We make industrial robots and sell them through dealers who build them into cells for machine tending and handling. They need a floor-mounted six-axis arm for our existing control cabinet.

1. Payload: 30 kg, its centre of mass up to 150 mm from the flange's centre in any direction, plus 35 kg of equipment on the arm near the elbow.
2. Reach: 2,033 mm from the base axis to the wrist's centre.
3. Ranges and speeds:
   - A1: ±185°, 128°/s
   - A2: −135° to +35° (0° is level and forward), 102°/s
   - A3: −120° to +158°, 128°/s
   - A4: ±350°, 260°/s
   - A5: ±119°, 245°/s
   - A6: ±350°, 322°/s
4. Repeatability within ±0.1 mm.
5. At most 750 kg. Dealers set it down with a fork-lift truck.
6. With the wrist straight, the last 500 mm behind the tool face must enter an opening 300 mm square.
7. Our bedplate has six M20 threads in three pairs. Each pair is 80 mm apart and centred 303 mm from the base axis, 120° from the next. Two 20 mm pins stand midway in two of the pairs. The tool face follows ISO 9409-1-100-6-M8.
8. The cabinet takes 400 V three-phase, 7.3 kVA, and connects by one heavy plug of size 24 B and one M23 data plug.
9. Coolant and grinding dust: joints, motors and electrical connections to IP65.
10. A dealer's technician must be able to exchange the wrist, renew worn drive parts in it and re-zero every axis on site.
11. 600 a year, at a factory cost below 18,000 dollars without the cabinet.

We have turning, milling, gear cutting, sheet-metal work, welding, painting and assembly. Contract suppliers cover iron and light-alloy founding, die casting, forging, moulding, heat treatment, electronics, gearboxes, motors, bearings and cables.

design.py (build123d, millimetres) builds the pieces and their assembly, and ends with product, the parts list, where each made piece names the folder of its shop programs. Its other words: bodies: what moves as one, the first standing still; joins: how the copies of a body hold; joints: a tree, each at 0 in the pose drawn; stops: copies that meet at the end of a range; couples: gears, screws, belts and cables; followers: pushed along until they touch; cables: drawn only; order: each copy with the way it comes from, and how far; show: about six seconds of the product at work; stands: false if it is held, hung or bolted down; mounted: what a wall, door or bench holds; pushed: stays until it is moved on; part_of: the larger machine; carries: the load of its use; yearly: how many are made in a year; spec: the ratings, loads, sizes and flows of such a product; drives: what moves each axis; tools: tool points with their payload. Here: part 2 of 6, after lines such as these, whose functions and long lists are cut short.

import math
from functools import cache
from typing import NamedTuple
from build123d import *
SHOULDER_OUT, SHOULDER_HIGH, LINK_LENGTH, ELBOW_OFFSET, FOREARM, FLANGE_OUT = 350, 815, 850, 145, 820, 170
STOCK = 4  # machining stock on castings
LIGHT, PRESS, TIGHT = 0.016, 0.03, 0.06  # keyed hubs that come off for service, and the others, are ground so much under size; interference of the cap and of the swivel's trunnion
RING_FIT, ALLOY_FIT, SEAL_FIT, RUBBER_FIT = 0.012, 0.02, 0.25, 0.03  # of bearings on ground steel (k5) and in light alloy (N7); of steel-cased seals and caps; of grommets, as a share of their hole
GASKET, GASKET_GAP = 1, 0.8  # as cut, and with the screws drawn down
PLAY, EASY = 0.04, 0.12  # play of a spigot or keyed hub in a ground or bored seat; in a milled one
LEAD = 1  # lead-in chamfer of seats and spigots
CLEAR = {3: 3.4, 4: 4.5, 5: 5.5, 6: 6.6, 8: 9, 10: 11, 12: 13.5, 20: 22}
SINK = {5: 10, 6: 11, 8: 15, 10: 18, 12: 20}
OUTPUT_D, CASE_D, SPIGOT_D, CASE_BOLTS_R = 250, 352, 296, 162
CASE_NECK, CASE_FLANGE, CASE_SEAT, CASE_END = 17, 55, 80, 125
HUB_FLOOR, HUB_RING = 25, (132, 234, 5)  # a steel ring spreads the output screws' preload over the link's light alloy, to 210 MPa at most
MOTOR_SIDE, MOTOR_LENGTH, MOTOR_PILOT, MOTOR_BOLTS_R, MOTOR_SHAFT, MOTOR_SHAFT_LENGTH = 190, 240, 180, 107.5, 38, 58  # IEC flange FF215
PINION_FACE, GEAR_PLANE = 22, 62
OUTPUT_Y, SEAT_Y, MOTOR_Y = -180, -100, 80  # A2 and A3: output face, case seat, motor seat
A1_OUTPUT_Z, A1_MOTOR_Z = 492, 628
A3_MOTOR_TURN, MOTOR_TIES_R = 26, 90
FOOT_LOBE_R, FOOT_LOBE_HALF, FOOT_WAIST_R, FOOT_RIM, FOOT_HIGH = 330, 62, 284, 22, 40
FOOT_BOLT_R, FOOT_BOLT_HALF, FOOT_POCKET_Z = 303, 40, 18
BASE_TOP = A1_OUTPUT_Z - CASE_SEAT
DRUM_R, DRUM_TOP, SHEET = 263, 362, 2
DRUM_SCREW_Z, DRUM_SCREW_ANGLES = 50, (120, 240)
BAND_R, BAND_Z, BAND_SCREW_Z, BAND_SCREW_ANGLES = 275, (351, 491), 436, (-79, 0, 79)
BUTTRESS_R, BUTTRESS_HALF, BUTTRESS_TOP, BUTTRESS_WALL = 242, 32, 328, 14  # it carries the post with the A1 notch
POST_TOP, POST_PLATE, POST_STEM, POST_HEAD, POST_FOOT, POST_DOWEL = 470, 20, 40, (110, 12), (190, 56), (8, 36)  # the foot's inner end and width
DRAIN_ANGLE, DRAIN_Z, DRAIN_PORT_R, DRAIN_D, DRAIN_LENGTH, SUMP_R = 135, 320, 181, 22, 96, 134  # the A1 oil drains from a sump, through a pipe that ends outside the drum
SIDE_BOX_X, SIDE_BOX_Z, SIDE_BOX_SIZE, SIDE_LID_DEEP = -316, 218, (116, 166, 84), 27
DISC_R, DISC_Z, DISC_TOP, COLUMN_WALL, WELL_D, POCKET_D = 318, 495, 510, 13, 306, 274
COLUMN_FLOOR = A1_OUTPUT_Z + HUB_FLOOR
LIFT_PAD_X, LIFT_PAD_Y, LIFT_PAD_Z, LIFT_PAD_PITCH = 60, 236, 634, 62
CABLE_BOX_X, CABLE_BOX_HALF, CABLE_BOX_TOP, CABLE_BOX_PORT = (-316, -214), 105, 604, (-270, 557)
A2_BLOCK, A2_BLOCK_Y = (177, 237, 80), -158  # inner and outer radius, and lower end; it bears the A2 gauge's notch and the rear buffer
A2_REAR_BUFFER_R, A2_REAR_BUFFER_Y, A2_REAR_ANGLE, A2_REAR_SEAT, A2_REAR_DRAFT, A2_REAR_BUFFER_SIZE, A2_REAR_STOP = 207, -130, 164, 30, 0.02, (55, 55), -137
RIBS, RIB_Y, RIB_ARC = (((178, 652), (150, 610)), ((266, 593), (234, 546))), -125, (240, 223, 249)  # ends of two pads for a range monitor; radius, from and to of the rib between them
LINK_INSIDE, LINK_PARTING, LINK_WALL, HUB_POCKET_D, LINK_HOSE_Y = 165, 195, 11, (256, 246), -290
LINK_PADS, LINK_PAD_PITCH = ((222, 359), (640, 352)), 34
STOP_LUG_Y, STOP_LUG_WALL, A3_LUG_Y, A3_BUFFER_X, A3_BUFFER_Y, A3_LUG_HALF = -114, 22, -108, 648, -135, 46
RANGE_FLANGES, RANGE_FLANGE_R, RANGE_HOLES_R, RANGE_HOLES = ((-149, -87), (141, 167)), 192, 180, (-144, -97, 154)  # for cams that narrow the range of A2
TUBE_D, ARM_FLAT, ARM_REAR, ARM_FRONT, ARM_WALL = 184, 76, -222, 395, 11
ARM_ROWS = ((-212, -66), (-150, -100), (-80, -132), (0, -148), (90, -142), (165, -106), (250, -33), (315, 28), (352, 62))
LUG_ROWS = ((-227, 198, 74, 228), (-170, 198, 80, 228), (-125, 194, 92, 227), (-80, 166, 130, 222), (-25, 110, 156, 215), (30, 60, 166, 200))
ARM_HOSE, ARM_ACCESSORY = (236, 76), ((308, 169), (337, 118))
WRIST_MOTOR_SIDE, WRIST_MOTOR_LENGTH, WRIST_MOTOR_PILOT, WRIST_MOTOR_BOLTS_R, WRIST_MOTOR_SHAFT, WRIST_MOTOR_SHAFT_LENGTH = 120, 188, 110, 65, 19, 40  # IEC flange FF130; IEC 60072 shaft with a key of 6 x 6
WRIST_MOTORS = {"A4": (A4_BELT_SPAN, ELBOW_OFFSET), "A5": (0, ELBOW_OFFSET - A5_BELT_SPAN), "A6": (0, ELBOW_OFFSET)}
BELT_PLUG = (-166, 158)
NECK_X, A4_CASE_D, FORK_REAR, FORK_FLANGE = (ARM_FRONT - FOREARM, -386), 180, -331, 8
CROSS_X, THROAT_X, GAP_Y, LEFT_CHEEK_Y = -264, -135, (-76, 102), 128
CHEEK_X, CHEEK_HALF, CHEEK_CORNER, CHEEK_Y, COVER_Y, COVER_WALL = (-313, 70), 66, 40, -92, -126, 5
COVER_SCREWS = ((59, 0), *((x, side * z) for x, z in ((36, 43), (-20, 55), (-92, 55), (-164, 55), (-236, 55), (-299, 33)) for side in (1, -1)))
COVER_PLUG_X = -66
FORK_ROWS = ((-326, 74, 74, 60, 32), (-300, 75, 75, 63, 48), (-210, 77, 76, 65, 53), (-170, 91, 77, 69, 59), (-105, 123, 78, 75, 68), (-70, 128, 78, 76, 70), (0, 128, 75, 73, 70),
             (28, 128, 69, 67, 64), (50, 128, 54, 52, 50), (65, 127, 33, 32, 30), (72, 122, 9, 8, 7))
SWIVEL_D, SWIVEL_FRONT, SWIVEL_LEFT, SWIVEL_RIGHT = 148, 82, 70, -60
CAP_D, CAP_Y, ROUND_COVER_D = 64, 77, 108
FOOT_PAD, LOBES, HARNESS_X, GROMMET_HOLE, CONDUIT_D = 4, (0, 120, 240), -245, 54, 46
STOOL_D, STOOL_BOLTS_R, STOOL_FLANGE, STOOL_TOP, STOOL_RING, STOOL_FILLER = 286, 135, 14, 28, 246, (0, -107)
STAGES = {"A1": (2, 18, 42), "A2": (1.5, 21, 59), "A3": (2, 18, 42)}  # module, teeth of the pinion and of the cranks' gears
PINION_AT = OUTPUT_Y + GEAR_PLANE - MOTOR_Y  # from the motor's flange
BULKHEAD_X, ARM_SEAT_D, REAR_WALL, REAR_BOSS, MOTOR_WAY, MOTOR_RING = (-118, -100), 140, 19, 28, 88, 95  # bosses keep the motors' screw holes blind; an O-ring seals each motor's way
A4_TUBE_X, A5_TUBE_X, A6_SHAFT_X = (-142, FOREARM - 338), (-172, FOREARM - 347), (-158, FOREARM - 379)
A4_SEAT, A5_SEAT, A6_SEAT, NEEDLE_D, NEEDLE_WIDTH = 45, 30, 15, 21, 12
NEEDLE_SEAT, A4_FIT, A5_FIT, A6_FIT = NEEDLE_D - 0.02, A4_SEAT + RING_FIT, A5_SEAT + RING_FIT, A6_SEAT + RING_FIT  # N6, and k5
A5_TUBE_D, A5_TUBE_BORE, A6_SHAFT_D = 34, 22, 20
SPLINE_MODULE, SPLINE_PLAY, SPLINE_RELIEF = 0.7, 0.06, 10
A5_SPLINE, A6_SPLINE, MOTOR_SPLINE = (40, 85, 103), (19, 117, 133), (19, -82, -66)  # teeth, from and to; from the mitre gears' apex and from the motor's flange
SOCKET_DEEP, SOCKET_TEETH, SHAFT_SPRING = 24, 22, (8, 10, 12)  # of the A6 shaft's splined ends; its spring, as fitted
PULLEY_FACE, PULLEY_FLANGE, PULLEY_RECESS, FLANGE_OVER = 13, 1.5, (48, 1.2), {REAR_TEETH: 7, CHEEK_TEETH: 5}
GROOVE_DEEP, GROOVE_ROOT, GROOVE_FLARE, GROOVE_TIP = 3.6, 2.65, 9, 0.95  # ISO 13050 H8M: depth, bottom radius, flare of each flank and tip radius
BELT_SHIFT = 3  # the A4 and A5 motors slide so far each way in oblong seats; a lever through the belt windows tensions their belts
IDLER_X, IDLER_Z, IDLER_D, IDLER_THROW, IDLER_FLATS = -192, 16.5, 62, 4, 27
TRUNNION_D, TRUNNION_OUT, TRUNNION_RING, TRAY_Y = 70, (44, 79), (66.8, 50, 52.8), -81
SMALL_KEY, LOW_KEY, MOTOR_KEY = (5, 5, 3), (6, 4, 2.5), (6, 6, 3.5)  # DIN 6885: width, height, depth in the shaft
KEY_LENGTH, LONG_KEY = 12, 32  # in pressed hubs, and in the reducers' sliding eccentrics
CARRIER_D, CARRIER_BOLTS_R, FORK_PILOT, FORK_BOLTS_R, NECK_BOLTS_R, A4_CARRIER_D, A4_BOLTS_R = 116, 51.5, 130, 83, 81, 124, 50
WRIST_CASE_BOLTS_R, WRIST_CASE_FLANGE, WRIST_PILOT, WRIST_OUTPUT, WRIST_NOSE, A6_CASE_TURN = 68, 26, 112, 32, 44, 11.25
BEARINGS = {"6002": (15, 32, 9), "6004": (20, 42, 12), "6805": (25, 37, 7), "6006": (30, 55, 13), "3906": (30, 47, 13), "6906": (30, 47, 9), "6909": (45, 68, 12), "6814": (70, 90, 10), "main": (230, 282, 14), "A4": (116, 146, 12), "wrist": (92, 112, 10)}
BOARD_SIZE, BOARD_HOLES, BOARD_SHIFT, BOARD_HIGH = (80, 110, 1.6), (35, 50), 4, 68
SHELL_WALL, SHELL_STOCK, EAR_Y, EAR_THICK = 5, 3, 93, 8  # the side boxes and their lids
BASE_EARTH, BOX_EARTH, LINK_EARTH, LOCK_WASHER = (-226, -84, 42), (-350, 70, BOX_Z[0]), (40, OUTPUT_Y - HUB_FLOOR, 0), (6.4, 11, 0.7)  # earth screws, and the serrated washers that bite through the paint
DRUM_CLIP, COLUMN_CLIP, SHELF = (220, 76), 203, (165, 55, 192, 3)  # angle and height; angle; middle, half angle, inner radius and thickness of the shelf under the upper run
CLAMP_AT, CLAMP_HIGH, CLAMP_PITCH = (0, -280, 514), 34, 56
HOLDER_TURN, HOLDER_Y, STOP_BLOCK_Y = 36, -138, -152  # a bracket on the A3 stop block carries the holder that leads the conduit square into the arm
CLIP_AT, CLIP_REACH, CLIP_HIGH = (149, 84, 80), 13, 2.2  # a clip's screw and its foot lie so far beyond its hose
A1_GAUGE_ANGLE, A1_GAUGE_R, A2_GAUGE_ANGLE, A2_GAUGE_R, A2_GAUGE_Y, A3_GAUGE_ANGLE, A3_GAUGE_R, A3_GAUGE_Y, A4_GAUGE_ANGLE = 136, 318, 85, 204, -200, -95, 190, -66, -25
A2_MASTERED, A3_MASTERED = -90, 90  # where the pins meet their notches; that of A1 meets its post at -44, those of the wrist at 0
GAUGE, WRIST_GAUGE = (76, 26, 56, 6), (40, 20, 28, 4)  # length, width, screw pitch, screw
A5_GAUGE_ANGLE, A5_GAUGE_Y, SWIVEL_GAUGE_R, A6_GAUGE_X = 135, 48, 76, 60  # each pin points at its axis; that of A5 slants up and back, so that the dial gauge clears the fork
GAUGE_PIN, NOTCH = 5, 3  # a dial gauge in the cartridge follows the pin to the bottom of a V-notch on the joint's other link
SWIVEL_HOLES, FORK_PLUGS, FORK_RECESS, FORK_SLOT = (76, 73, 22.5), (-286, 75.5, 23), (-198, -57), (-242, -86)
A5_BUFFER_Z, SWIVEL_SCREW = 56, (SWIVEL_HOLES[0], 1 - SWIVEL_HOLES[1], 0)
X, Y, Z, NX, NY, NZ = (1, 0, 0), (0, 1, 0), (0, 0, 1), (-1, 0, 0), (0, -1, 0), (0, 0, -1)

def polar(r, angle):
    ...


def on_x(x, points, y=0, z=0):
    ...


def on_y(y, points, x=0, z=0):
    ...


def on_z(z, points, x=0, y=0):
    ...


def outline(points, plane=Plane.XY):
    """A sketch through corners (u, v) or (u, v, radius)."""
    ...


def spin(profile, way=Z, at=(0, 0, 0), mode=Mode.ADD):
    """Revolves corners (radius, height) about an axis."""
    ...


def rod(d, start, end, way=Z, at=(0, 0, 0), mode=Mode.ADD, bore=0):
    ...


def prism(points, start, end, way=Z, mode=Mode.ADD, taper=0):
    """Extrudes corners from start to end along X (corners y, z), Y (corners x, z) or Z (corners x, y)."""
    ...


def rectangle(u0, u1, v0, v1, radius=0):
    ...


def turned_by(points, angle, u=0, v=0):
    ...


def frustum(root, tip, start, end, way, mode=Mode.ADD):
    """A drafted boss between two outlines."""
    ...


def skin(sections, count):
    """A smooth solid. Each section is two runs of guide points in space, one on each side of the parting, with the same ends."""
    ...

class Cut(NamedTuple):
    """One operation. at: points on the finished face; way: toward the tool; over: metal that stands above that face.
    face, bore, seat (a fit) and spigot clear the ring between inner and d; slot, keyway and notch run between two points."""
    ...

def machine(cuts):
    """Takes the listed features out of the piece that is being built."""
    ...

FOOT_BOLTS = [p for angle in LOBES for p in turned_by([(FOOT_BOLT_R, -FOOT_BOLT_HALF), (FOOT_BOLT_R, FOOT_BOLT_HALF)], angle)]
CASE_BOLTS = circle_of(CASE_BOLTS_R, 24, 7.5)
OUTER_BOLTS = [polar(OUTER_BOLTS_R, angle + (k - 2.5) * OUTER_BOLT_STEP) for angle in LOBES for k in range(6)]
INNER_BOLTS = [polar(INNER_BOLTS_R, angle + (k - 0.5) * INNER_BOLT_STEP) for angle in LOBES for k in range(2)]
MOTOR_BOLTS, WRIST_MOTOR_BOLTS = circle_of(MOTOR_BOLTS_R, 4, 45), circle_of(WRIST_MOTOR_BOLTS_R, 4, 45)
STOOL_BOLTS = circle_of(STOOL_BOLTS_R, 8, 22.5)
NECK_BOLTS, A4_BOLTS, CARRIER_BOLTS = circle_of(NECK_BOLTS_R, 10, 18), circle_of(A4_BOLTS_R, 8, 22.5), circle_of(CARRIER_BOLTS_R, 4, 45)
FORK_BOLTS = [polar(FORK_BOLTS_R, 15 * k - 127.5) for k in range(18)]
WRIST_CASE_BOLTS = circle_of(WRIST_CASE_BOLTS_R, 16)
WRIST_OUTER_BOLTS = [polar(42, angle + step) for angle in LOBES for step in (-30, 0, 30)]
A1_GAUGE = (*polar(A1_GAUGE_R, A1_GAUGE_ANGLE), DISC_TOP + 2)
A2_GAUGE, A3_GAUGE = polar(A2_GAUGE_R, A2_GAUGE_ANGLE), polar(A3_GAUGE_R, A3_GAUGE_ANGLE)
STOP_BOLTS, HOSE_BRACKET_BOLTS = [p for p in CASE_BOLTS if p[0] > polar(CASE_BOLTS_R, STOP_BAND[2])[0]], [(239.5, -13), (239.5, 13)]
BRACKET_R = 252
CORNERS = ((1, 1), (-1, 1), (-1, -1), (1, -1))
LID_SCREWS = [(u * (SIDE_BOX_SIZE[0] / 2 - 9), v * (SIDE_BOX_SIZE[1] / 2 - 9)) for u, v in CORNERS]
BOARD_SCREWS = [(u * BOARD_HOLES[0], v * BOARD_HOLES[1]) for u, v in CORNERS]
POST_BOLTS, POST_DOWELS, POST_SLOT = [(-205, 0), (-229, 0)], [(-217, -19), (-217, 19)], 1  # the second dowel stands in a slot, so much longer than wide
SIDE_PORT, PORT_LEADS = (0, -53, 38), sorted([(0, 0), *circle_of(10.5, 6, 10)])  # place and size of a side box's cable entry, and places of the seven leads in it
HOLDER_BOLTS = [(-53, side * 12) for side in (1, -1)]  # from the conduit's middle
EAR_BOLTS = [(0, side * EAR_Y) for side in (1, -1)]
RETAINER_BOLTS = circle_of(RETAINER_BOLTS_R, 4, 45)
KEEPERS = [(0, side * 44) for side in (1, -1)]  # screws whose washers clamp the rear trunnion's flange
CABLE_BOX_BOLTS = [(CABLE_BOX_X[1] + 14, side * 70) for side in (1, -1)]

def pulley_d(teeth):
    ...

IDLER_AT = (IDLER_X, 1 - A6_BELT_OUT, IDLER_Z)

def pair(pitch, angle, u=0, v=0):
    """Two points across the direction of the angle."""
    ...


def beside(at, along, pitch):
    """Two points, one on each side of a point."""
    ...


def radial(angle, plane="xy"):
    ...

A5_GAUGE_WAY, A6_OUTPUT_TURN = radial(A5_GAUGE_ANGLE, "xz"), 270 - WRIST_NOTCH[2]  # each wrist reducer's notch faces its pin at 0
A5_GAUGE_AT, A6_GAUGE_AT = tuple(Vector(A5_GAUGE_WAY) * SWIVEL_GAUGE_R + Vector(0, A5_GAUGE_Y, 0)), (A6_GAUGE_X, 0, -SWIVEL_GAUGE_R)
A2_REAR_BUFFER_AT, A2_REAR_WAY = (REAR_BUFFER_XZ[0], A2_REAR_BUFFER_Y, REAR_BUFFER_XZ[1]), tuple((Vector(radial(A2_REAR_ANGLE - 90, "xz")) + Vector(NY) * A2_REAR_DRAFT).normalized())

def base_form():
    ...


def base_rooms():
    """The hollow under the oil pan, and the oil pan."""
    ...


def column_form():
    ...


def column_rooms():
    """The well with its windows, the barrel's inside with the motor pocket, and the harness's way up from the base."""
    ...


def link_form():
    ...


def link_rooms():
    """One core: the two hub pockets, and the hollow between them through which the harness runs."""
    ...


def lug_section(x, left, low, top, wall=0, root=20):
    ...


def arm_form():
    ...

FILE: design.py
@cache
def arm_rooms():
    """The tunnel for shafts and belts, and the A3 reducer's oil room."""
    axis, wall = (0, 0, ELBOW_OFFSET), ARM_WALL
    half, top = ARM_FLAT - wall, ELBOW_OFFSET + TUBE_D / 2 - wall
    roof = ((0, top), (0.3, top - 1), (0.72, top - 14), (1, top - 44))
    rows = [(ARM_REAR + REAR_WALL, -60), *((x, low + 1.4 * wall) for x, low in ARM_ROWS[1:-1]), (338, 78)]
    sections = [[[(x, side * u * half, z) for u, z in (*roof, (1, low + min(95, 160 - low)), (0.96, low + min(52, 120 - low)), (0.68, low + 17), (0.3, low + 1), (0, low))] for side in (1, -1)] for x, low in rows]
    with BuildPart() as tunnel:
        add(skin(sections, 18))
        add(skin([lug_section(max(x, ARM_REAR + REAR_WALL + 1), *rest, wall, 30) for x, *rest in LUG_ROWS[:4]], 8))
        spin([(0, -120), (163, -120), (163, -40, 8), (62, -40, 8), (62, 30), (122, 58), (122, 100), (0, 100)], Y, mode=Mode.SUBTRACT)
        prism(rectangle(-90, 100, 86, 250), BULKHEAD_X[0] - STOCK, BULKHEAD_X[1], X, Mode.SUBTRACT)
        for x, z in ARM_ACCESSORY:  # bosses keep these holes blind
            spin([(0, -ARM_FLAT), (13, -ARM_FLAT), (11, 22 - ARM_FLAT, 3), (0, 22 - ARM_FLAT)], Y, (x, 0, z), Mode.SUBTRACT)
        for y, z in WRIST_MOTORS.values():
            for at in on_x(ARM_REAR, WRIST_MOTOR_BOLTS, y, z):
                spin([(0, 0), (11, 0), (9, REAR_BOSS, 2), (0, REAR_BOSS)], X, at, Mode.SUBTRACT)
        rod(56, -140, -80, X, axis)
        rod(ARM_SEAT_D - 2 * STOCK, 330, ARM_FRONT + 60, X, axis)
        for y, z in WRIST_MOTORS.values():
            rod(MOTOR_WAY - 2 * STOCK, ARM_REAR - 50, ARM_REAR + REAR_WALL + 8, X, (0, y, z))
        rod(GROMMET_HOLE, -120, 120, Y, (ARM_HOSE[0], 0, ARM_HOSE[1]))
    with BuildPart() as oil:
        spin([(0, SEAT_Y - 50), (SPIGOT_D / 2 - STOCK, SEAT_Y - 50), (SPIGOT_D / 2 - STOCK, SEAT_Y + 16), (151, SEAT_Y + 22), (151, -52, 2), (50, -52, 12), (50, 38), (MOTOR_PILOT / 2 - STOCK, 60), (MOTOR_PILOT / 2 - STOCK, MOTOR_Y + 50), (0, MOTOR_Y + 50)], Y)
    return tunnel.part, oil.part


def cheek_outline(inset=0):
    rear, front = CHEEK_X
    return [(rear + inset, -CHEEK_HALF + inset, CHEEK_CORNER - inset), (front - inset, -CHEEK_HALF + inset, CHEEK_HALF - inset - 2), (front - inset, CHEEK_HALF - inset, CHEEK_HALF - inset - 2), (rear + inset, CHEEK_HALF - inset, CHEEK_CORNER - inset)]


def tray_outline(rear, radius):
    """The belts' tray, with a bay for their idlers."""
    return [(rear, -46, radius), (48, -46, radius), (48, 46, radius), (IDLER_X + 25, 46), (IDLER_X, 65, IDLER_D / 2 + 6), (IDLER_X - 25, 46), (rear, 46, radius)]


def fork_section(x, left, middle, shoulder, edge):
    upper = ((0, middle), (0.28 * left, middle - 1), (0.68 * left, shoulder), (left - 2, edge), (left, 0.75 * edge))
    right = ((0, middle), (-20, middle - 1), (-50, 0.8 * middle), (-69, 0.42 * middle), (-70, 0.2 * middle))
    return [[(x, y, z) for y, z in (*run, (run[-1][0], 0), *((y, -z) for y, z in run[::-1]))] for run in (upper, right)]


@cache
def fork_form():
    with BuildPart() as form:
        add(skin([fork_section(*row) for row in FORK_ROWS], 30))
        spin([(76.5, FORK_REAR), (76.5, -302), (79, -290), (100, -268), (100, FORK_REAR)], X, mode=Mode.SUBTRACT)  # room for the flange's screws
        frustum(cheek_outline(-1), cheek_outline(0), -30, CHEEK_Y - STOCK, Y)
        spin([(0, FORK_REAR - 4 - STOCK), (A4_CASE_D / 2, FORK_REAR - 4 - STOCK), (A4_CASE_D / 2, FORK_REAR + FORK_FLANGE, 1), (0, FORK_REAR + FORK_FLANGE)], X)
        spin([(0, 50), (44, 50), (42, CAP_Y + STOCK), (0, CAP_Y + STOCK)], Y, (CROSS_X, 0, 0))
    return form.part


@cache
def fork_rooms():
    """The gap between the cheeks with the belt tray, and the room of the mitre gears."""
    right, left = GAP_Y
    with BuildPart() as gap:
        prism([(130, right), (THROAT_X, right, 30), (THROAT_X, 40, 40), (-92, left + 2, 20), (130, left + 2)], -120, 120, Z)
        spin([(0, right - 1), (57, right - 1), (54, SWIVEL_RIGHT - 2), (0, SWIVEL_RIGHT - 2)], Y, mode=Mode.SUBTRACT)
        spin([(0, left + 3), (50.5, left + 3), (49.5, left - 2), (0, left - 2)], Y, mode=Mode.SUBTRACT)
        rod(76, -120, 0, Y)
        rod(101, -130, TRAY_Y, Y)
        rod(58, 0, LEFT_CHEEK_Y + 30, Y)
        prism(tray_outline(CROSS_X - 40, 44), TRAY_Y, -130, Y)
        for at, r, high in ((IDLER_AT, 13, -IDLER_AT[1] + 3), *((at, 10, -TRAY_Y + 2.5) for at in on_y(0, KEEPERS, CROSS_X))):  # posts for the tensioners' screw and the keepers
            spin([(0, -TRAY_Y - 1), (r, -TRAY_Y - 1), (r - 0.5, high), (0, high)], NY, (at[0], 0, at[2]), Mode.SUBTRACT)
    with BuildPart() as gears:
        spin([(0, FORK_REAR - 60), (45, FORK_REAR - 60), (45, -296), (52, -282), (52, THROAT_X - 22, 20), (0, THROAT_X - 22)], X)
        spin([(0, -120), (26, -120), (26, -42), (44, -30), (44, 46), (36, 54), (17, 54), (17, CAP_Y + 30), (0, CAP_Y + 30)], Y, (CROSS_X, 0, 0))
    return gap.part, gears.part


@cache
def swivel_form():
    r = SWIVEL_D / 2
    with BuildPart() as form:
        spin([(0, SWIVEL_RIGHT - STOCK), (50, SWIVEL_RIGHT - STOCK), (58, -30), (62, 25, 20), (r, 46, 10), (r, SWIVEL_LEFT + STOCK), (0, SWIVEL_LEFT + STOCK)], Y)
        spin([(0, 0), (54, 0), (r - 4, 32, 30), (r - 1, 58), (r - 0.5, SWIVEL_FRONT + STOCK), (0, SWIVEL_FRONT + STOCK)], X)
        x, y, z = A6_GAUGE_AT
        frustum(rectangle(x - 17, x + 17, y - 24, y + 24, 6), rectangle(x - 15, x + 15, y - 22, y + 22, 5), -50, z - STOCK, Z)  # the gauges' pads
        (low_x, low), (high_x, high) = turned_by([(SWIVEL_GAUGE_R + STOCK, 23), (SWIVEL_GAUGE_R + STOCK, -23)], A5_GAUGE_ANGLE)
        levels = ((0, low_x - 1, -26, 14), (low, low_x, -28, 13), (high, high_x, -30, 12))
        loft([outline(rectangle(rear, front, A5_GAUGE_Y - half, A5_GAUGE_Y + half), Plane.XY.offset(z)) for z, rear, front, half in levels], ruled=True)
    return form.part


@cache
def swivel_rooms():
    with BuildPart() as room:
        spin([(0, -100), (26, -100), (26, -38), (43, -28, 6), (43, SWIVEL_LEFT + 40), (0, SWIVEL_LEFT + 40)], Y)
        spin([(0, 10), (38, 10), (43, 50), (43, SWIVEL_FRONT + 40), (0, SWIVEL_FRONT + 40)], X)
    return (room.part,)


# ================================================================ castings: what is machined, and the pieces
def reducer_seat(way, centre, bolts, over=STOCK + 1):
    return [Cut("Reducer face", "face", way, [centre], CASE_D + 6, 0, 270, over), Cut("Reducer seat", "seat", way, [centre], SPIGOT_D, CASE_END - CASE_SEAT - 16, 250), Cut("Reducer screws", "tap", way, bolts, 10, 23)]


def motor_seat(way, centre, bolts, face, over=STOCK + 1):
    return [Cut("Motor face", "face", way, [centre], face, 0, 104, over), Cut("Motor seat", "seat", way, [centre], MOTOR_PILOT, 6, 134), Cut("Motor screws", "tap", way, bolts, 12, 18)]


def output_holes(way, outer, inner):
    return [Cut("Outer output screws", "drill", way, outer, CLEAR[10], HUB_FLOOR + 5), Cut("Inner output screws", "drill", way, inner, CLEAR[12], HUB_FLOOR + 5)]


OIL_PLUGS = {"base": [(radial(DRAIN_ANGLE), (*polar(DRAIN_PORT_R + DRAIN_LENGTH, DRAIN_ANGLE), DRAIN_Z))],
             "column": [(Y, (SHOULDER_OUT, MOTOR_Y, SHOULDER_HIGH + side * 116)) for side in (1, -1)],
             "arm": [(radial(angle, "xz"), (polar(174, angle)[0], -72, polar(174, angle)[1])) for angle in (-135, -45)],
             "fork": [(way, (-238, 0, way[2] * 75.5)) for way in (Z, NZ)],
             "swivel": [(way, (0, 0, way[2] * 60)) for way in (Z, NZ)]}
DRUM_SEAT_R, DRAIN_PORT = DRUM_R - SHEET - 0.1, (*polar(DRAIN_PORT_R, DRAIN_ANGLE), DRAIN_Z)
BASE_CUTS = [
    Cut("Foot pads", "slot", NZ, on_z(0, FOOT_BOLTS), 63, 0, 0, STOCK + 1),
    Cut("Floor bolts", "drill", NZ, on_z(0, FOOT_BOLTS), CLEAR[20], 26),
    Cut("Locating pins", "ream", NZ, on_z(0, [polar(FOOT_BOLT_R, angle) for angle in LOBES[:2]]), 20, 28),
    Cut("Drum seat", "face", Z, [(0, 0, FOOT_HIGH)], 2 * DRUM_SEAT_R + 48, 0, 2 * DRUM_SEAT_R, 24),
    Cut("Bolt pockets", "slot", Z, on_z(FOOT_POCKET_Z, FOOT_BOLTS), 46, 0, 0, 22),
    *reducer_seat(Z, (0, 0, BASE_TOP), on_z(BASE_TOP, CASE_BOLTS)),
    *(Cut("Drum screw", "tap", radial(angle), [(*polar(DRUM_SEAT_R, angle), DRUM_SCREW_Z)], 6, 15, 0, 1) for angle in DRUM_SCREW_ANGLES),
    Cut("Earth face", "slot", Z, on_z(BASE_EARTH[2], [(0, 0), (0, 20)], *BASE_EARTH[:2]), 24, 0, 0, STOCK), Cut("Earth screw", "tap", Z, [BASE_EARTH], 6, 11),
    Cut("Post pad", "slot", Z, on_z(BUTTRESS_TOP, pair(2 * BUTTRESS_HALF, 0, POST_DOWELS[0][0])), 60, 0, 0, STOCK + 1),
    Cut("Post screws", "tap", Z, on_z(BUTTRESS_TOP, POST_BOLTS), 10, 17), Cut("Post dowels", "ream", Z, on_z(BUTTRESS_TOP, POST_DOWELS), POST_DOWEL[0], POST_DOWEL[1] - POST_PLATE),
    Cut("Drain", "tap", radial(DRAIN_ANGLE), [DRAIN_PORT], 16, 36, 0, 3)]
LIFT_PADS = [(x, LIFT_PAD_Z + side * LIFT_PAD_PITCH / 2) for x in (LIFT_PAD_X, -LIFT_PAD_X) for side in (1, -1)]
CLAMP_BOLTS = pair(CLAMP_PITCH, 90, *CLAMP_AT[:2])

COLUMN_CUTS = [
    Cut("Output boss", "face", NZ, [(0, 0, A1_OUTPUT_Z - 5)], 304, 0, 0, STOCK + 1),
    Cut("Output seat", "seat", NZ, [(0, 0, A1_OUTPUT_Z - 5)], OUTPUT_D, 5),
    Cut("Band face", "face", NZ, [(0, 0, A1_OUTPUT_Z)], 566, 0, 466, STOCK + 1),
    Cut("Band bracket screws", "tap", NZ, on_z(A1_OUTPUT_Z, [polar(BRACKET_R, angle) for angle in BAND_SCREW_ANGLES]), 6, 11),
    Cut("Hose bracket screws", "tap", NZ, on_z(A1_OUTPUT_Z, turned_by([(x, -y) for x, y in HOSE_BRACKET_BOLTS], COLUMN_CLIP)), 6, 11),
    *output_holes(NZ, on_z(A1_OUTPUT_Z, OUTER_BOLTS), on_z(A1_OUTPUT_Z, INNER_BOLTS)),
    Cut("Stool seat", "face", Z, [(0, 0, COLUMN_FLOOR)], STOOL_D, 0, 0, STOCK + 1),
    Cut("Stool screws", "tap", Z, on_z(COLUMN_FLOOR, STOOL_BOLTS), 8, 13),
    Cut("Cable box ledge", "slot", Z, on_z(CABLE_BOX_TOP - SHEET, pair(190, 0, CABLE_BOX_X[1] + 4)), 40, 0, 0, 30),
    Cut("Cable box screws", "tap", Z, on_z(CABLE_BOX_TOP - SHEET, CABLE_BOX_BOLTS), 6, 12, 0, 14),
    Cut("Gauge pad", "slot", Z, on_z(A1_GAUGE[2], pair(76, A1_GAUGE_ANGLE, *A1_GAUGE[:2])), 40, 0, 0, STOCK + 1),
    Cut("Gauge screws", "tap", Z, on_z(A1_GAUGE[2], pair(GAUGE[2], A1_GAUGE_ANGLE, *A1_GAUGE[:2])), 6, 9),
    Cut("Gauge pin", "ream", Z, [A1_GAUGE], GAUGE_PIN, 19),
    Cut("Clamp pad", "slot", Z, on_z(CLAMP_AT[2], pair(76, 90, *CLAMP_AT[:2])), 40, 0, 0, STOCK + 1),
    Cut("Clamp screws", "tap", Z, on_z(CLAMP_AT[2], CLAMP_BOLTS), 6, 11),
    *motor_seat(Y, (SHOULDER_OUT, MOTOR_Y, SHOULDER_HIGH), on_y(MOTOR_Y, MOTOR_BOLTS, SHOULDER_OUT, SHOULDER_HIGH), POCKET_D - 8, 10),
    Cut("Oil plugs", "tap", Y, [at for _, at in OIL_PLUGS["column"]], 16, 32),
    *reducer_seat(NY, (SHOULDER_OUT, SEAT_Y, SHOULDER_HIGH), on_y(SEAT_Y, CASE_BOLTS, SHOULDER_OUT, SHOULDER_HIGH), 30),
    Cut("Block", "slot", NY, on_y(A2_BLOCK_Y, turned_by([(sum(A2_BLOCK[:2]) / 2, v) for v in (A2_REAR_SEAT + 8, A2_BLOCK[2] - 8)], A2_REAR_ANGLE), SHOULDER_OUT, SHOULDER_HIGH), 70, 0, 0, STOCK + 1),
    Cut("Mastering notch", "notch", NY, on_y(A2_BLOCK_Y, [polar(A2_GAUGE_R + reach, A2_GAUGE_ANGLE - A2_MASTERED) for reach in (-32, 44)], SHOULDER_OUT, SHOULDER_HIGH), NOTCH),
    Cut("Buffer stud", "tap", A2_REAR_WAY, [A2_REAR_BUFFER_AT], 12, 21, 0, 1),
    Cut("Monitor pads", "slot", NY, on_y(RIB_Y, sum(RIBS, ())), 28, 0, 0, 22), Cut("Monitor screws", "tap", NY, on_y(RIB_Y, (RIBS[0][0], *RIBS[1])), 8, 10),
    *(cut for way in (Y, NY) for cut in (Cut("Lifting pads", "slot", way, on_y(way[1] * LIFT_PAD_Y, [p for x in (LIFT_PAD_X, -LIFT_PAD_X) for p in pair(90, 0, x, LIFT_PAD_Z)]), 40, 0, 0, STOCK + 1),
                                         Cut("Lifting screws", "tap", way, on_y(way[1] * LIFT_PAD_Y, LIFT_PADS), 12, 18)))]
HUBS = ((0, 180), (LINK_LENGTH, 0))  # place, and turn of the bolt groups
HUB_OUTER, HUB_INNER = ([turned_by(bolts, turn, x) for x, turn in HUBS] for bolts in (OUTER_BOLTS, INNER_BOLTS))
LINK_CUTS = [
    Cut("Hub faces", "face", Y, [(x, -LINK_INSIDE, 0) for x, _ in HUBS], 276, 0, 0, STOCK + 1),
    Cut("Output seats", "seat", Y, [(x, -LINK_INSIDE, 0) for x, _ in HUBS], OUTPUT_D, -OUTPUT_Y - LINK_INSIDE),
    *output_holes(Y, on_y(OUTPUT_Y, sum(HUB_OUTER, [])), on_y(OUTPUT_Y, sum(HUB_INNER, []))),
    Cut("Screw faces", "face", NY, [(x, OUTPUT_Y - HUB_FLOOR, 0) for x, _ in HUBS], 235, 0, 130, STOCK + 1),
    *(cut for x, depth in LINK_PADS for cut in (Cut("Accessory pad", "slot", NY, on_y(-depth, pair(70, 0, x)), 50, 0, 0, STOCK + 1), Cut("Accessory screws", "tap", NY, on_y(-depth, pair(LINK_PAD_PITCH, 0, x)), 8, 9))),
    *(Cut("Buffer stud", "tap", way, [(A3_BUFFER_X, A3_BUFFER_Y, way[2] * A3_LUG_HALF)], 8, 16, 0, 1) for way in (Z, NZ)),
    Cut("Earth face", "face", NY, [LINK_EARTH], 28, 0, 0, STOCK + 1), Cut("Earth screw", "tap", NY, [LINK_EARTH], 6, 11),
    Cut("Gauge pad", "slot", NY, on_y(A2_GAUGE_Y, pair(76, A2_GAUGE_ANGLE, *polar(A2_GAUGE_R + 2, A2_GAUGE_ANGLE))), 36, 0, 0, STOCK + 1),
    Cut("Gauge screws", "tap", NY, on_y(A2_GAUGE_Y, pair(GAUGE[2], A2_GAUGE_ANGLE, *A2_GAUGE)), 6, 9), Cut("Gauge pin", "ream", NY, on_y(A2_GAUGE_Y, [A2_GAUGE]), GAUGE_PIN, 34),
    Cut("Stop lug", "slot", Y, on_y(A3_LUG_Y, pair(76, 0, A3_BUFFER_X)), 54, 0, 0, STOCK + 1),
    Cut("Mastering notch", "notch", Y, on_y(A3_LUG_Y, [polar(A3_GAUGE_R + reach, A3_GAUGE_ANGLE - A3_MASTERED) for reach in (-12, 38)], LINK_LENGTH), NOTCH),
    Cut("Cam holes", "drill", Y, on_y(-LINK_INSIDE - 3, [polar(RANGE_HOLES_R, angle) for angle in RANGE_HOLES]), CLEAR[8], 33)]
ARM_AXIS = (0, ELBOW_OFFSET)
LUG_FACE = LUG_ROWS[0][1]
SPARE_SCREWS = [(Y, (-208, LUG_FACE - 1, 160)), (NZ, (-212, 0, WRIST_MOTORS["A5"][1] - 67))]
ARM_CUTS = [
    *reducer_seat(NY, (0, SEAT_Y, 0), on_y(SEAT_Y, CASE_BOLTS), 54),
    Cut("Belt window", "seat", NY, [(BELT_PLUG[0], -ARM_FLAT, BELT_PLUG[1])], 52, 7), Cut("Belt window, through", "bore", NY, [(BELT_PLUG[0], -ARM_FLAT + 7, BELT_PLUG[1])], 44, 9),
    Cut("Accessory screws", "tap", NY, on_y(-ARM_FLAT, ARM_ACCESSORY), 8, 9),
    Cut("Holder screws", "tap", NY, on_y(STOP_BLOCK_Y, turned_by(HOLDER_BOLTS, HOLDER_TURN, *ARM_HOSE)), 5, 9),
    *motor_seat(Y, (0, MOTOR_Y, 0), on_y(MOTOR_Y, turned_by(MOTOR_BOLTS, -A3_MOTOR_TURN)), 276),
    Cut("Belt window", "seat", Y, [(BELT_PLUG[0], LUG_FACE, BELT_PLUG[1])], 52, 7), Cut("Belt window, through", "bore", Y, [(BELT_PLUG[0], LUG_FACE - 7, BELT_PLUG[1])], 44, 9),
    Cut("Clip pad", "face", Y, [CLIP_AT], 32, 0, 0, STOCK + 1), Cut("Clip screw", "tap", Y, [CLIP_AT], 6, 11),
    Cut("Gauge pad", "slot", Y, on_y(A3_GAUGE_Y, pair(76, A3_GAUGE_ANGLE, *polar(A3_GAUGE_R + 3, A3_GAUGE_ANGLE))), 34, 0, 0, STOCK + 1),
    Cut("Gauge screws", "tap", Y, on_y(A3_GAUGE_Y, pair(GAUGE[2], A3_GAUGE_ANGLE, *A3_GAUGE)), 6, 9), Cut("Gauge pin", "ream", Y, on_y(A3_GAUGE_Y, [A3_GAUGE]), GAUGE_PIN, 34),
    *(cut for way, at in SPARE_SCREWS for cut in (Cut("Spot face", "face", way, [at], 18, 0, 0, 8), Cut("Harness screw", "tap", way, [at], 8, 10))),
    Cut("Motor faces", "face", NX, on_x(ARM_REAR, WRIST_MOTORS.values()), 230, 0, 0, STOCK + 2),
    Cut("A6 motor seat", "seat", NX, on_x(ARM_REAR, [ARM_AXIS]), WRIST_MOTOR_PILOT, 5, 48),
    *(Cut(f"{axis} motor seat", "slot", NX, on_x(ARM_REAR, pair(2 * BELT_SHIFT, angle), *WRIST_MOTORS[axis]), WRIST_MOTOR_PILOT + EASY, 5, 48) for axis, angle in (("A4", 90), ("A5", 0))),
    Cut("Motors' ways", "bore", NX, on_x(ARM_REAR + 5, WRIST_MOTORS.values()), MOTOR_WAY, REAR_WALL - 3, 50),
    Cut("O-ring grooves", "bore", NX, on_x(ARM_REAR + 5, WRIST_MOTORS.values()), MOTOR_RING + 8, 2.2, MOTOR_RING),
    Cut("Motor screws", "tap", NX, [p for y, z in WRIST_MOTORS.values() for p in on_x(ARM_REAR, WRIST_MOTOR_BOLTS, y, z)], 8, 19),
    Cut("Bulkhead face", "face", NX, on_x(BULKHEAD_X[0], [ARM_AXIS]), MOTOR_WAY, 0, 0, STOCK + 1),
    Cut("Retainer screws", "tap", NX, on_x(BULKHEAD_X[0], RETAINER_BOLTS, *ARM_AXIS), 4, 10),
    Cut("Bearing seat", "seat", NX, on_x(BULKHEAD_X[0], [ARM_AXIS]), BEARINGS["6909"][1] - ALLOY_FIT, BEARINGS["6909"][2], 24),
    Cut("Tube's way", "bore", NX, on_x(BULKHEAD_X[0] + BEARINGS["6909"][2], [ARM_AXIS]), 62, 7, 18),
    Cut("Neck face", "face", X, on_x(ARM_FRONT, [ARM_AXIS]), TUBE_D + 8, 0, 90, STOCK + 1),
    Cut("Neck seat", "seat", X, on_x(ARM_FRONT, [ARM_AXIS]), ARM_SEAT_D, 7, 96),
    Cut("Neck screws", "tap", X, on_x(ARM_FRONT, turned_by(NECK_BOLTS, A4_GAUGE_ANGLE), *ARM_AXIS), 8, 18),
    *(Cut("Oil plug", "tap", way, [at], 16, 27, 0, 4) for way, at in OIL_PLUGS["arm"])]
FORK_END, ROUND_COVER_Y, CAP_SEAT_Y = FORK_REAR - 4, LEFT_CHEEK_Y - 12, CAP_Y - 7
CROSS_BEARING_Y = CAP_SEAT_Y - BEARINGS["6004"][2]
SMALL_PLUGS = [(radial(angle, "yz"), (FORK_PLUGS[0], *polar(FORK_PLUGS[1], angle))) for angle in (-90 - FORK_PLUGS[2], -90 + FORK_PLUGS[2])]
FORK_CUTS = [
    Cut("Rear face", "face", NX, [(FORK_END, 0, 0)], A4_CASE_D + 8, 0, 0, STOCK + 1),
    Cut("Pilot", "spigot", NX, [(FORK_END, 0, 0)], A4_CASE_D + 8, 4, FORK_PILOT - PLAY),
    Cut("Carrier seat", "seat", NX, [(FORK_END, 0, 0)], CARRIER_D, 16, 66),
    Cut("Carrier screws", "tap", NX, on_x(FORK_END + 16, CARRIER_BOLTS), 5, 11),
    Cut("Flange screws", "drill", NX, on_x(FORK_REAR, FORK_BOLTS), CLEAR[6], FORK_FLANGE + 1),
    Cut("Cover face", "slot", NY, on_y(CHEEK_Y, [(CHEEK_X[0] + 45, 0), (CHEEK_X[1] - 66, 0)]), 170, 0, 0, STOCK + 1),
    Cut("Cover screws", "tap", NY, on_y(CHEEK_Y, COVER_SCREWS), 6, 10.5),
    Cut("Pivot bearing seat", "seat", NY, [(0, TRAY_Y, 0)], BEARINGS["6814"][1] - ALLOY_FIT, 12, 46),
    Cut("Pivot bore", "bore", NY, [(0, TRAY_Y + 12, 0)], 84, 8, 40),
    Cut("Tensioner post", "face", NY, [IDLER_AT], 32, 0, 0, STOCK), Cut("Tensioner screw", "tap", NY, [IDLER_AT], 8, 18),
    Cut("Keeper faces", "face", NY, on_y(TRAY_Y, KEEPERS, CROSS_X), 22, 0, 0, TRAY_Y - CHEEK_Y + 1), Cut("Keeper screws", "tap", NY, on_y(TRAY_Y, KEEPERS, CROSS_X), 5, 10),
    Cut("Trunnion face", "bore", NY, [(CROSS_X, TRAY_Y, 0)], 78, -TRAY_Y - TRUNNION_OUT[1], 30, 1),
    Cut("Trunnion seat", "seat", NY, [(CROSS_X, -TRUNNION_OUT[1], 0)], TRUNNION_D + RING_FIT + PLAY, TRUNNION_OUT[1] - TRUNNION_OUT[0], 26),
    Cut("Gear's way", "bore", NY, [(CROSS_X, -TRUNNION_OUT[0], 0)], 60, 7, 16),
    Cut("Output face", "face", NY, [(0, GAP_Y[1], 0)], 103, 0, 0, 3),
    Cut("Cover recess", "bore", Y, [(0, LEFT_CHEEK_Y, 0)], ROUND_COVER_D + 2, 12, 30, 1),
    Cut("Cover seat", "seat", Y, [(0, ROUND_COVER_Y, 0)], 66, 17, 22),
    Cut("Output screws", "drill", Y, on_y(ROUND_COVER_Y, WRIST_OUTER_BOLTS), CLEAR[8], 17),
    Cut("Cap face", "face", Y, [(CROSS_X, CAP_Y, 0)], 92, 0, 0, STOCK + 1),
    Cut("Cap seat", "seat", Y, [(CROSS_X, CAP_Y, 0)], CAP_D, 7),
    Cut("Cross bearing seat", "seat", Y, [(CROSS_X, CAP_SEAT_Y, 0)], BEARINGS["6004"][1] - ALLOY_FIT, BEARINGS["6004"][2]),
    Cut("Cross shaft's way", "bore", Y, [(CROSS_X, CROSS_BEARING_Y, 0)], 38, 6),
    Cut("Recess", "sink", NZ, on_z(-CHEEK_HALF, [FORK_RECESS]), 24, 4, 0, 2),
    Cut("Pry slot", "slot", NZ, on_z(-CHEEK_HALF, pair(14, 90, *FORK_SLOT)), 8, 2, 0, 2),
    *(Cut("Small plug", "tap", way, [at], 6, 9, 0, 2) for way, at in SMALL_PLUGS),
    *(Cut("Oil plug", "tap", way, [at], 16, 27, 0, 2) for way, at in OIL_PLUGS["fork"]),
    Cut("Buffer studs", "tap", X, [(THROAT_X, 0, side * A5_BUFFER_Z) for side in (1, -1)], 5, 10)]
SWIVEL_CUTS = [
    *(cut for way, at, bolts in ((Y, (0, SWIVEL_LEFT, 0), on_y(SWIVEL_LEFT, WRIST_CASE_BOLTS)), (X, (SWIVEL_FRONT, 0, 0), on_x(SWIVEL_FRONT, turned_by(WRIST_CASE_BOLTS, A6_CASE_TURN))))
      for cut in (Cut("Reducer face", "face", way, [at], SWIVEL_D + 4, 0, 0, STOCK + 1), Cut("Reducer seat", "seat", way, [at], WRIST_PILOT, 7, 60),
                  Cut("Room for the reducer", "bore", way, [tuple(Vector(at) - Vector(way) * 7)], 94, 23, 56), Cut("Reducer screws", "tap", way, bolts, 5, 11))),
    Cut("Trunnion face", "face", NY, [(0, SWIVEL_RIGHT, 0)], 120, 0, 0, 15),
    Cut("Trunnion seat", "seat", NY, [(0, SWIVEL_RIGHT, 0)], TRUNNION_D + RING_FIT - TIGHT, -SWIVEL_RIGHT - TRUNNION_OUT[0], 26),
    Cut("Gear's way", "bore", NY, [(0, -TRUNNION_OUT[0], 0)], 60, 10, 16),
    *(cut for way, at, along in ((NZ, A6_GAUGE_AT, Y), (A5_GAUGE_WAY, A5_GAUGE_AT, radial(A5_GAUGE_ANGLE - 90, "xz")))
      for cut in (Cut("Gauge pad", "slot", way, beside(at, along, 36), 40, 0, 0, STOCK + 2), Cut("Gauge screws", "tap", way, beside(at, along, WRIST_GAUGE[2]), 4, 6), Cut("Gauge pin", "ream", way, [at], GAUGE_PIN, 34))),
    *(Cut("Accessory screw", "tap", radial(angle, "yz"), [(SWIVEL_HOLES[0], *polar(SWIVEL_HOLES[1], angle))], 5, 7, 0, 1) for angle in (SWIVEL_HOLES[2], -SWIVEL_HOLES[2])),
    Cut("Spot face", "sink", NY, [SWIVEL_SCREW], SINK[5], 0, 0, 2), Cut("Side screw", "tap", NY, [SWIVEL_SCREW], 5, 7),
    *(Cut("Oil plug", "tap", way, [at], 16, 21, 0, 2) for way, at in OIL_PLUGS["swivel"])]
COVER_SEAT_Y = COVER_Y + 13
COVER_CUTS = [
    Cut("Joint face", "slot", Y, on_y(CHEEK_Y - GASKET_GAP, [(CHEEK_X[0] + 45, 0), (CHEEK_X[1] - 66, 0)]), 170, 0, 0, STOCK + 2),
    Cut("Screw holes", "drill", Y, on_y(CHEEK_Y - GASKET_GAP, COVER_SCREWS), CLEAR[6], 24),
    Cut("Counterbores", "sink", NY, on_y(COVER_Y, COVER_SCREWS), 13, COVER_SEAT_Y - COVER_Y, 0, 1),
    Cut("Room for screw heads", "face", Y, on_y(COVER_Y + COVER_WALL - 1.5, [(0, 0), (CROSS_X, 0)]), 30, 0, 0, 2.5),
    Cut("Plug seat", "seat", NY, [(COVER_PLUG_X, COVER_Y, 0)], 40, 9)]
STOOL_HIGH = A1_MOTOR_Z - COLUMN_FLOOR
STOOL_CUTS = [
    Cut("Foot", "face", NZ, [(0, 0, 0)], STOOL_D + 14, 0, 196, STOCK + 1),
    Cut("Pilot", "spigot", NZ, [(0, 0, 0)], STOOL_D + 50, STOOL_FLANGE + STOCK + 1, STOOL_D - EASY),
    Cut("Screw holes", "drill", NZ, on_z(0, STOOL_BOLTS), CLEAR[8], STOOL_FLANGE + STOCK + 1),
    Cut("O-ring groove", "bore", NZ, [(0, 0, 0)], STOOL_RING + 8, 2.4, STOOL_RING),
    Cut("Screw face", "face", Z, [(0, 0, STOOL_FLANGE)], STOOL_D + 14, 0, 256, STOCK + 1),
    *motor_seat(Z, (0, 0, STOOL_HIGH), on_z(STOOL_HIGH, MOTOR_BOLTS), 264),
    Cut("Oil filler", "tap", Z, [(*STOOL_FILLER, STOOL_HIGH)], 16, STOOL_TOP + 4)]
SIDE_BOX_HIGH, BOARD_POSTS = SIDE_BOX_SIZE[2], [(x, y + BOARD_SHIFT) for x, y in BOARD_SCREWS]
SIDE_BOX_CUTS = [
    Cut("Back", "slot", NZ, on_z(0, pair(140, 0)), 150, 0, 0, SHELL_STOCK + 1),
    Cut("Cable entry", "bore", NZ, [(*SIDE_PORT[:2], 0)], SIDE_PORT[2], SHELL_WALL + 1),
    Cut("Ear holes", "drill", NZ, on_z(0, EAR_BOLTS), CLEAR[5], EAR_THICK + 3),
    Cut("Joint face", "slot", Z, on_z(SIDE_BOX_HIGH, pair(140, 0)), 150, 0, 0, SHELL_STOCK + 1),
    Cut("Lid screws", "tap", Z, on_z(SIDE_BOX_HIGH, LID_SCREWS), 5, 10),
    Cut("Board posts", "face", Z, on_z(BOARD_HIGH, BOARD_POSTS), 17, 0, 0, SHELL_STOCK),
    Cut("Board screws", "tap", Z, on_z(BOARD_HIGH, BOARD_POSTS), 3, 6),
    Cut("Ear faces", "sink", Z, on_z(EAR_THICK, EAR_BOLTS), 12, 0, 0, 3)]
SIDE_LID_CUTS = [
    Cut("Joint face", "slot", Z, on_z(SIDE_LID_DEEP, pair(140, 0)), 150, 0, 0, SHELL_STOCK + 1),
    Cut("Screw holes", "drill", Z, on_z(SIDE_LID_DEEP, LID_SCREWS), CLEAR[5], SIDE_LID_DEEP - 3),
    Cut("Counterbores", "sink", NZ, on_z(0, LID_SCREWS), SINK[5], 5.5, 0, 1)]


@cache
def cover_form():
    with BuildPart() as form:
        frustum(cheek_outline(0), cheek_outline(1.5), CHEEK_Y + STOCK, COVER_Y, Y)
        fillet(form.faces().sort_by(Axis.Y)[0].edges(), 7)
    return form.part


@cache
def cover_rooms():
    with BuildPart() as room:
        frustum(cheek_outline(6), cheek_outline(8), CHEEK_Y + STOCK + 2, COVER_Y + COVER_WALL, Y)
        for x, z in COVER_SCREWS:
            outward = math.degrees(math.atan2(z - math.copysign(CHEEK_HALF - CHEEK_CORNER, z) * (x < 0), x - min(max(x, CHEEK_X[0] + CHEEK_CORNER), 0)))
            frustum(*(turned_by(rectangle(-r, 20, -r, r, r - 1), outward, x, z) for r in (11, 9.4)), COVER_Y, CHEEK_Y + 10, Y, Mode.SUBTRACT)
        spin([(0, COVER_Y), (27, COVER_Y), (25, COVER_Y + 8), (0, COVER_Y + 8)], Y, (COVER_PLUG_X, 0, 0), Mode.SUBTRACT)
    return (room.part,)


@cache
def stool_form():
    """Carries the A1 motor over the output's screws."""
    with BuildPart() as form:
        spin([(0, -STOCK), (STOOL_D / 2 + STOCK, -STOCK), (STOOL_D / 2 + STOCK - 0.5, STOOL_FLANGE + STOCK), (127.5, STOOL_FLANGE + STOCK), (125, STOOL_HIGH + STOCK), (0, STOOL_HIGH + STOCK)])
    return form.part


@cache
def stool_rooms():
    with BuildPart() as room:
        spin([(0, -40), (120, -40), (117, STOOL_HIGH - STOOL_TOP, 3), (MOTOR_PILOT / 2 - STOCK, STOOL_HIGH - STOOL_TOP), (MOTOR_PILOT / 2 - STOCK, STOOL_HIGH + 40), (0, STOOL_HIGH + 40)])
    return (room.part,)


def shell_outline(inset=0):
    x, y = (size / 2 - inset for size in SIDE_BOX_SIZE[:2])
    return rectangle(-x, x, -y, y, 8 - inset)


def shell_inside(inset=0):
    """The room of a side box or its lid, with a boss in each corner."""
    (x, y), (u, v) = (size / 2 - SHELL_WALL - inset for size in SIDE_BOX_SIZE[:2]), (at - 8 - inset for at in LID_SCREWS[0])
    return [(a * p[0], b * p[1], p[2]) for a, b in CORNERS for p in [(x, v, 3), (u, v, 7), (u, y, 3)][::a * b]]


@cache
def side_box_form():
    with BuildPart() as form:
        frustum(shell_outline(-1.6), shell_outline(0), -SHELL_STOCK, SIDE_BOX_HIGH + SHELL_STOCK, Z)
        frustum(rectangle(-11, 11, -EAR_Y - 9, EAR_Y + 9, 9), rectangle(-10.5, 10.5, -EAR_Y - 8.5, EAR_Y + 8.5, 8.5), -SHELL_STOCK, EAR_THICK + 2, Z)
    return form.part


@cache
def side_box_rooms():
    with BuildPart() as room:
        frustum(shell_inside(1), shell_inside(0), SHELL_WALL, SIDE_BOX_HIGH + SHELL_STOCK + 2, Z)
        fillet(room.faces().sort_by(Axis.Z)[0].edges(), 2)
        for x, y in BOARD_POSTS:
            frustum(*(turned_by(rectangle(-r, 26, -r, r, r - 1), 180 * (x < 0), x, y) for r in (5.5, 4.5)), 0, BOARD_HIGH + 2, Z, Mode.SUBTRACT)
    return (room.part,)


@cache
def side_lid_form():
    with BuildPart() as form:
        frustum(shell_outline(0.8), shell_outline(0), 0, SIDE_LID_DEEP + SHELL_STOCK, Z)
        fillet(form.faces().sort_by(Axis.Z)[0].edges(), 2)
    return form.part


@cache
def side_lid_rooms():
    with BuildPart() as room:
        frustum(shell_inside(1), shell_inside(0), SHELL_WALL, SIDE_LID_DEEP + SHELL_STOCK + 2, Z)
        fillet(room.faces().sort_by(Axis.Z)[0].edges(), 2)
    return (room.part,)


def casting(form, rooms, cuts):
    with BuildPart() as piece:
        add(form)
        for room in rooms:
            add(room, mode=Mode.SUBTRACT)
        machine(cuts)
    return piece.part


def make_base_frame():
    return casting(base_form(), base_rooms(), BASE_CUTS)


def make_side_box():
    return casting(side_box_form(), side_box_rooms(), SIDE_BOX_CUTS)


def make_side_lid():
    return casting(side_lid_form(), side_lid_rooms(), SIDE_LID_CUTS)


def make_rotating_column():
    return casting(column_form(), column_rooms(), COLUMN_CUTS)


def make_motor_stool():
    return casting(stool_form(), stool_rooms(), STOOL_CUTS)


def make_link_arm():
    return casting(link_form(), link_rooms(), LINK_CUTS)


def make_arm_housing():
    return casting(arm_form(), arm_rooms(), ARM_CUTS)


def make_wrist_fork():
    return casting(fork_form(), fork_rooms(), FORK_CUTS)


def make_cheek_cover():
    return casting(cover_form(), cover_rooms(), COVER_CUTS)


def make_swivel_housing():
    return casting(swivel_form(), swivel_rooms(), SWIVEL_CUTS)

# ================================================================ turned pieces, each along its own z, with keyways toward +x
class Round(NamedTuple):
    """Outside and inside as corners (radius, z) with z rising; grooves as (diameter, from, to); a hub's keyway as (width, reach, from, to);
    a pulley's teeth, from z = 0; a spline and splined sockets as (teeth, from, to)."""
    outside: list
    inside: list = []
    cuts: list = []
    grooves: list = []
    keyway: tuple = ()
    teeth: int = 0
    spline: tuple = ()
    sockets: list = []


def stepped(start, *steps, bore=False, edge=0.5):
    """Corners of a row of (diameter, end) steps, with their outer edges chamfered. A bore of diameter 0 is solid metal."""
    sign, points = -1 if bore else 1, []
    for k, (d, end) in enumerate(steps):
        if d:
            for z, other, way in ((start, steps[k - 1][0] if k else None, 1), (end, steps[k + 1][0] if k + 1 < len(steps) else None, -1)):
                broken = other is None or sign * (d - other) > 2.5 * edge
                points += [(d / 2 - sign * edge, z), (d / 2, z + way * edge)][::way] if broken else [(d / 2, z)]
        else:
            points += [(0, start), (0, end)]
        start = end
    return points


def keyways(d, key, *places, length=KEY_LENGTH):
    width, _, depth = key
    reach = (length - width) / 2
    return Cut("Keyway", "keyway", X, [(d / 2, 0, z + side * reach) for z in places for side in (-1, 1)], width, depth, 0, 0.5)


def hub_keyway(d, key, start, end):
    return key[0], d / 2 + key[1] - key[2] + 0.3, start, end


def turned(shape):
    """Adds a turned piece to the one that is being built."""
    (_, start), (_, end) = shape.outside[0], shape.outside[-1]
    spin([*shape.outside, *(shape.inside or [(0, start), (0, end)])[::-1]])
    for d, z0, z1 in shape.grooves:
        rod(400, z0, z1, mode=Mode.SUBTRACT, bore=d)
    if shape.keyway:
        width, reach, z0, z1 = shape.keyway
        prism(rectangle(0, reach, -width / 2, width / 2), z0, z1, Z, Mode.SUBTRACT)
    if shape.teeth:
        groove = prism(belt_groove(shape.teeth), 0, PULLEY_FACE, Z, Mode.PRIVATE)
        add([groove.rotate(Axis.Z, 360 * (k + 0.5) / shape.teeth).solid() for k in range(shape.teeth)], mode=Mode.SUBTRACT)
    if shape.spline:
        teeth, z0, z1 = shape.spline
        with BuildSketch(Plane.XY.offset(z0)) as gaps:
            Circle(spline_d(teeth) / 2 + 1)
            add(spur_outline(teeth, SPLINE_MODULE, SPLINE_PLAY), mode=Mode.SUBTRACT)
        extrude(gaps.sketch, z1 - z0, mode=Mode.SUBTRACT)
    for teeth, z0, z1 in shape.sockets:
        prism(socket_outline(teeth), z0, z1, Z, Mode.SUBTRACT)
    machine(shape.cuts)


def belt_groove(teeth, beyond=1.05):
    """Corners of one groove on +x: a round bottom, flared flanks and rounded tips."""
    r, (cos, sin) = pulley_d(teeth) / 2, polar(1, GROOVE_FLARE)
    apex, mouth = r - GROOVE_DEEP + GROOVE_ROOT - GROOVE_ROOT / sin, r - 0.1
    half = (mouth - apex) * sin / cos
    side = [(mouth, half, GROOVE_TIP), (mouth, half + beyond), (r + 8, half + beyond)]
    return [*side[::-1], (apex, 0, GROOVE_ROOT), *((u, -v, *tip) for u, v, *tip in side)]


def spline_d(teeth, height=1):
    """The diameter so many modules over the pitch circle."""
    return round(SPLINE_MODULE * (teeth + 2 * height), 1)


def socket_outline(teeth):
    """The broach for a splined socket, with a tooth on +x."""
    flank = involute_gap(teeth, SPLINE_MODULE, 0, spline_d(teeth, -1.2) / 2, spline_d(teeth, 1.25) / 2, 4)
    return [polar(r, 360 * (k + 0.5) / teeth + side * math.degrees(half)) for k in range(teeth) for side in (-1, 1) for r, half in flank[::side]]


def involute_gap(teeth, module, backlash, low, high, count=5):
    """One flank of a tooth gap as (radius, half angle of the gap), from the root up."""
    pitch = teeth * module / 2
    base, inv = pitch * math.cos(math.radians(20)), lambda a: math.tan(a) - a
    start = max(base, low)
    half = lambda r: (math.pi * module / 2 + backlash) / (2 * pitch) - inv(math.radians(20)) + inv(math.acos(min(base / r, 1)))
    radii = [start + (high - start) * (k / (count - 1)) ** 1.5 for k in range(count)]
    return [(low, half(start))] * (low < base) + [(r, half(r)) for r in radii]


def spur_outline(teeth, module, backlash=0.1, first=0):
    """A spur gear with a tooth on +x, turned on by first teeth."""
    pitch = teeth * module / 2
    flank = involute_gap(teeth, module, backlash, pitch - 1.25 * module, pitch + module)
    curve = flank[-5:]
    with BuildSketch() as sketch:
        with BuildLine():
            for k in range(teeth):
                middle, step = 360 * (k + first + 0.5) / teeth, 360 / teeth
                at = lambda p, side, middle=middle: polar(p[0], middle + side * math.degrees(p[1]))
                for side in (-1, 1):
                    Spline(*[at(p, side) for p in curve])
                    if len(flank) > 5:
                        Line(at(flank[0], side), at(flank[1], side))
                Line(at(flank[0], -1), at(flank[0], 1))
                RadiusArc(at(flank[-1], 1), at(flank[-1], -1, middle + step), -flank[-1][0])
        make_face()
    return sketch.sketch


PINION_TIP = PINION_AT - PINION_FACE / 2


def pinion(axis):
    """It slides onto the motor's keyed shaft, and a draw bolt clamps it against the shoulder."""
    module, teeth, _ = STAGES[axis]
    return Round(stepped(PINION_TIP, (module * (teeth + 2), -84), (56, -6)), [(CLEAR[10] / 2, PINION_TIP), (CLEAR[10] / 2, -66), (MOTOR_SHAFT / 2, -66), (MOTOR_SHAFT / 2, -7), (MOTOR_SHAFT / 2 + LEAD, -6)],
                 grooves=[(math.floor(module * (teeth - 2.5) - 1), PINION_TIP + PINION_FACE, -84)], keyway=(10, MOTOR_SHAFT / 2 + 3.3, -MOTOR_SHAFT_LENGTH, -6))


def toothed_pinion(axis):
    module, teeth, _ = STAGES[axis]
    with BuildPart() as piece:
        turned(pinion(axis))
        with BuildSketch(Plane.XY.offset(PINION_TIP)):
            Circle(25)
            add(spur_outline(teeth, module), mode=Mode.SUBTRACT)
        extrude(amount=PINION_FACE, mode=Mode.SUBTRACT)
    return piece.part


def make_input_pinion():
    return toothed_pinion("A1")


def make_a2_pinion():
    return toothed_pinion("A2")


A4_TUBE_LENGTH, A5_TUBE_LENGTH, A6_SHAFT_LENGTH = (b - a for a, b in (A4_TUBE_X, A5_TUBE_X, A6_SHAFT_X))
A4_TUBE_KEYS, A5_TUBE_KEY = (12, A4_TUBE_LENGTH - 25), 8
A4_TUBE = Round(stepped(0, (A4_FIT, 36), (48, A4_TUBE_LENGTH - 76), (A4_SEAT, A4_TUBE_LENGTH)), stepped(0, (36, A4_TUBE_LENGTH), bore=True),
                [keyways(A4_SEAT, LOW_KEY, A4_TUBE_KEYS[0]), keyways(A4_SEAT, LOW_KEY, A4_TUBE_KEYS[1], length=LONG_KEY)])
A5_TUBE = Round(stepped(0, (A5_FIT, 29), (A5_TUBE_D, A5_TUBE_LENGTH), edge=0.3), stepped(0, (A5_TUBE_BORE, A5_TUBE_LENGTH - 28), (spline_d(A5_SPLINE[0], -1), A5_TUBE_LENGTH), bore=True, edge=LEAD),
                [keyways(A5_SEAT, LOW_KEY, A5_TUBE_KEY)], sockets=[(A5_SPLINE[0], A5_TUBE_LENGTH - 22, A5_TUBE_LENGTH)])
SOCKET_BORE = 12
A6_SHAFT = Round(stepped(0, (A6_SHAFT_D, A6_SHAFT_LENGTH)), stepped(0, (SOCKET_BORE, SOCKET_DEEP + SHAFT_SPRING[2]), (0, A6_SHAFT_LENGTH - SOCKET_DEEP), (SOCKET_BORE, A6_SHAFT_LENGTH), bore=True, edge=LEAD),
                 sockets=[(A6_SPLINE[0], z, z + SOCKET_TEETH) for z in (0, A6_SHAFT_LENGTH - SOCKET_TEETH)])  # a spring of 28 N keeps it on the pinion shaft's nose, and takes up 3 each way of what the sizes between wrist and motor stray
HUB_END, HUB_DEEP, HUB_KEYWAY = -6, 36, 28  # a hub on a wrist motor's shaft: its shoulder, and the depths of its bore and keyway


def motor_hub(start, end):
    """Bore and keyway of a hub that slides onto the motor's keyed shaft; a screw clamps it against the shoulder."""
    r = (WRIST_MOTOR_SHAFT + PLAY) / 2
    return {"inside": [(CLEAR[6] / 2, start), (CLEAR[6] / 2, end - HUB_DEEP), (r, end - HUB_DEEP), (r, end - 0.5), (r + 0.5, end)], "keyway": hub_keyway(WRIST_MOTOR_SHAFT, MOTOR_KEY, end - HUB_KEYWAY, end)}


def relief(spline, start, end):
    """The groove in which the hob runs out."""
    return spline_d(spline[0], -1.6), start, end
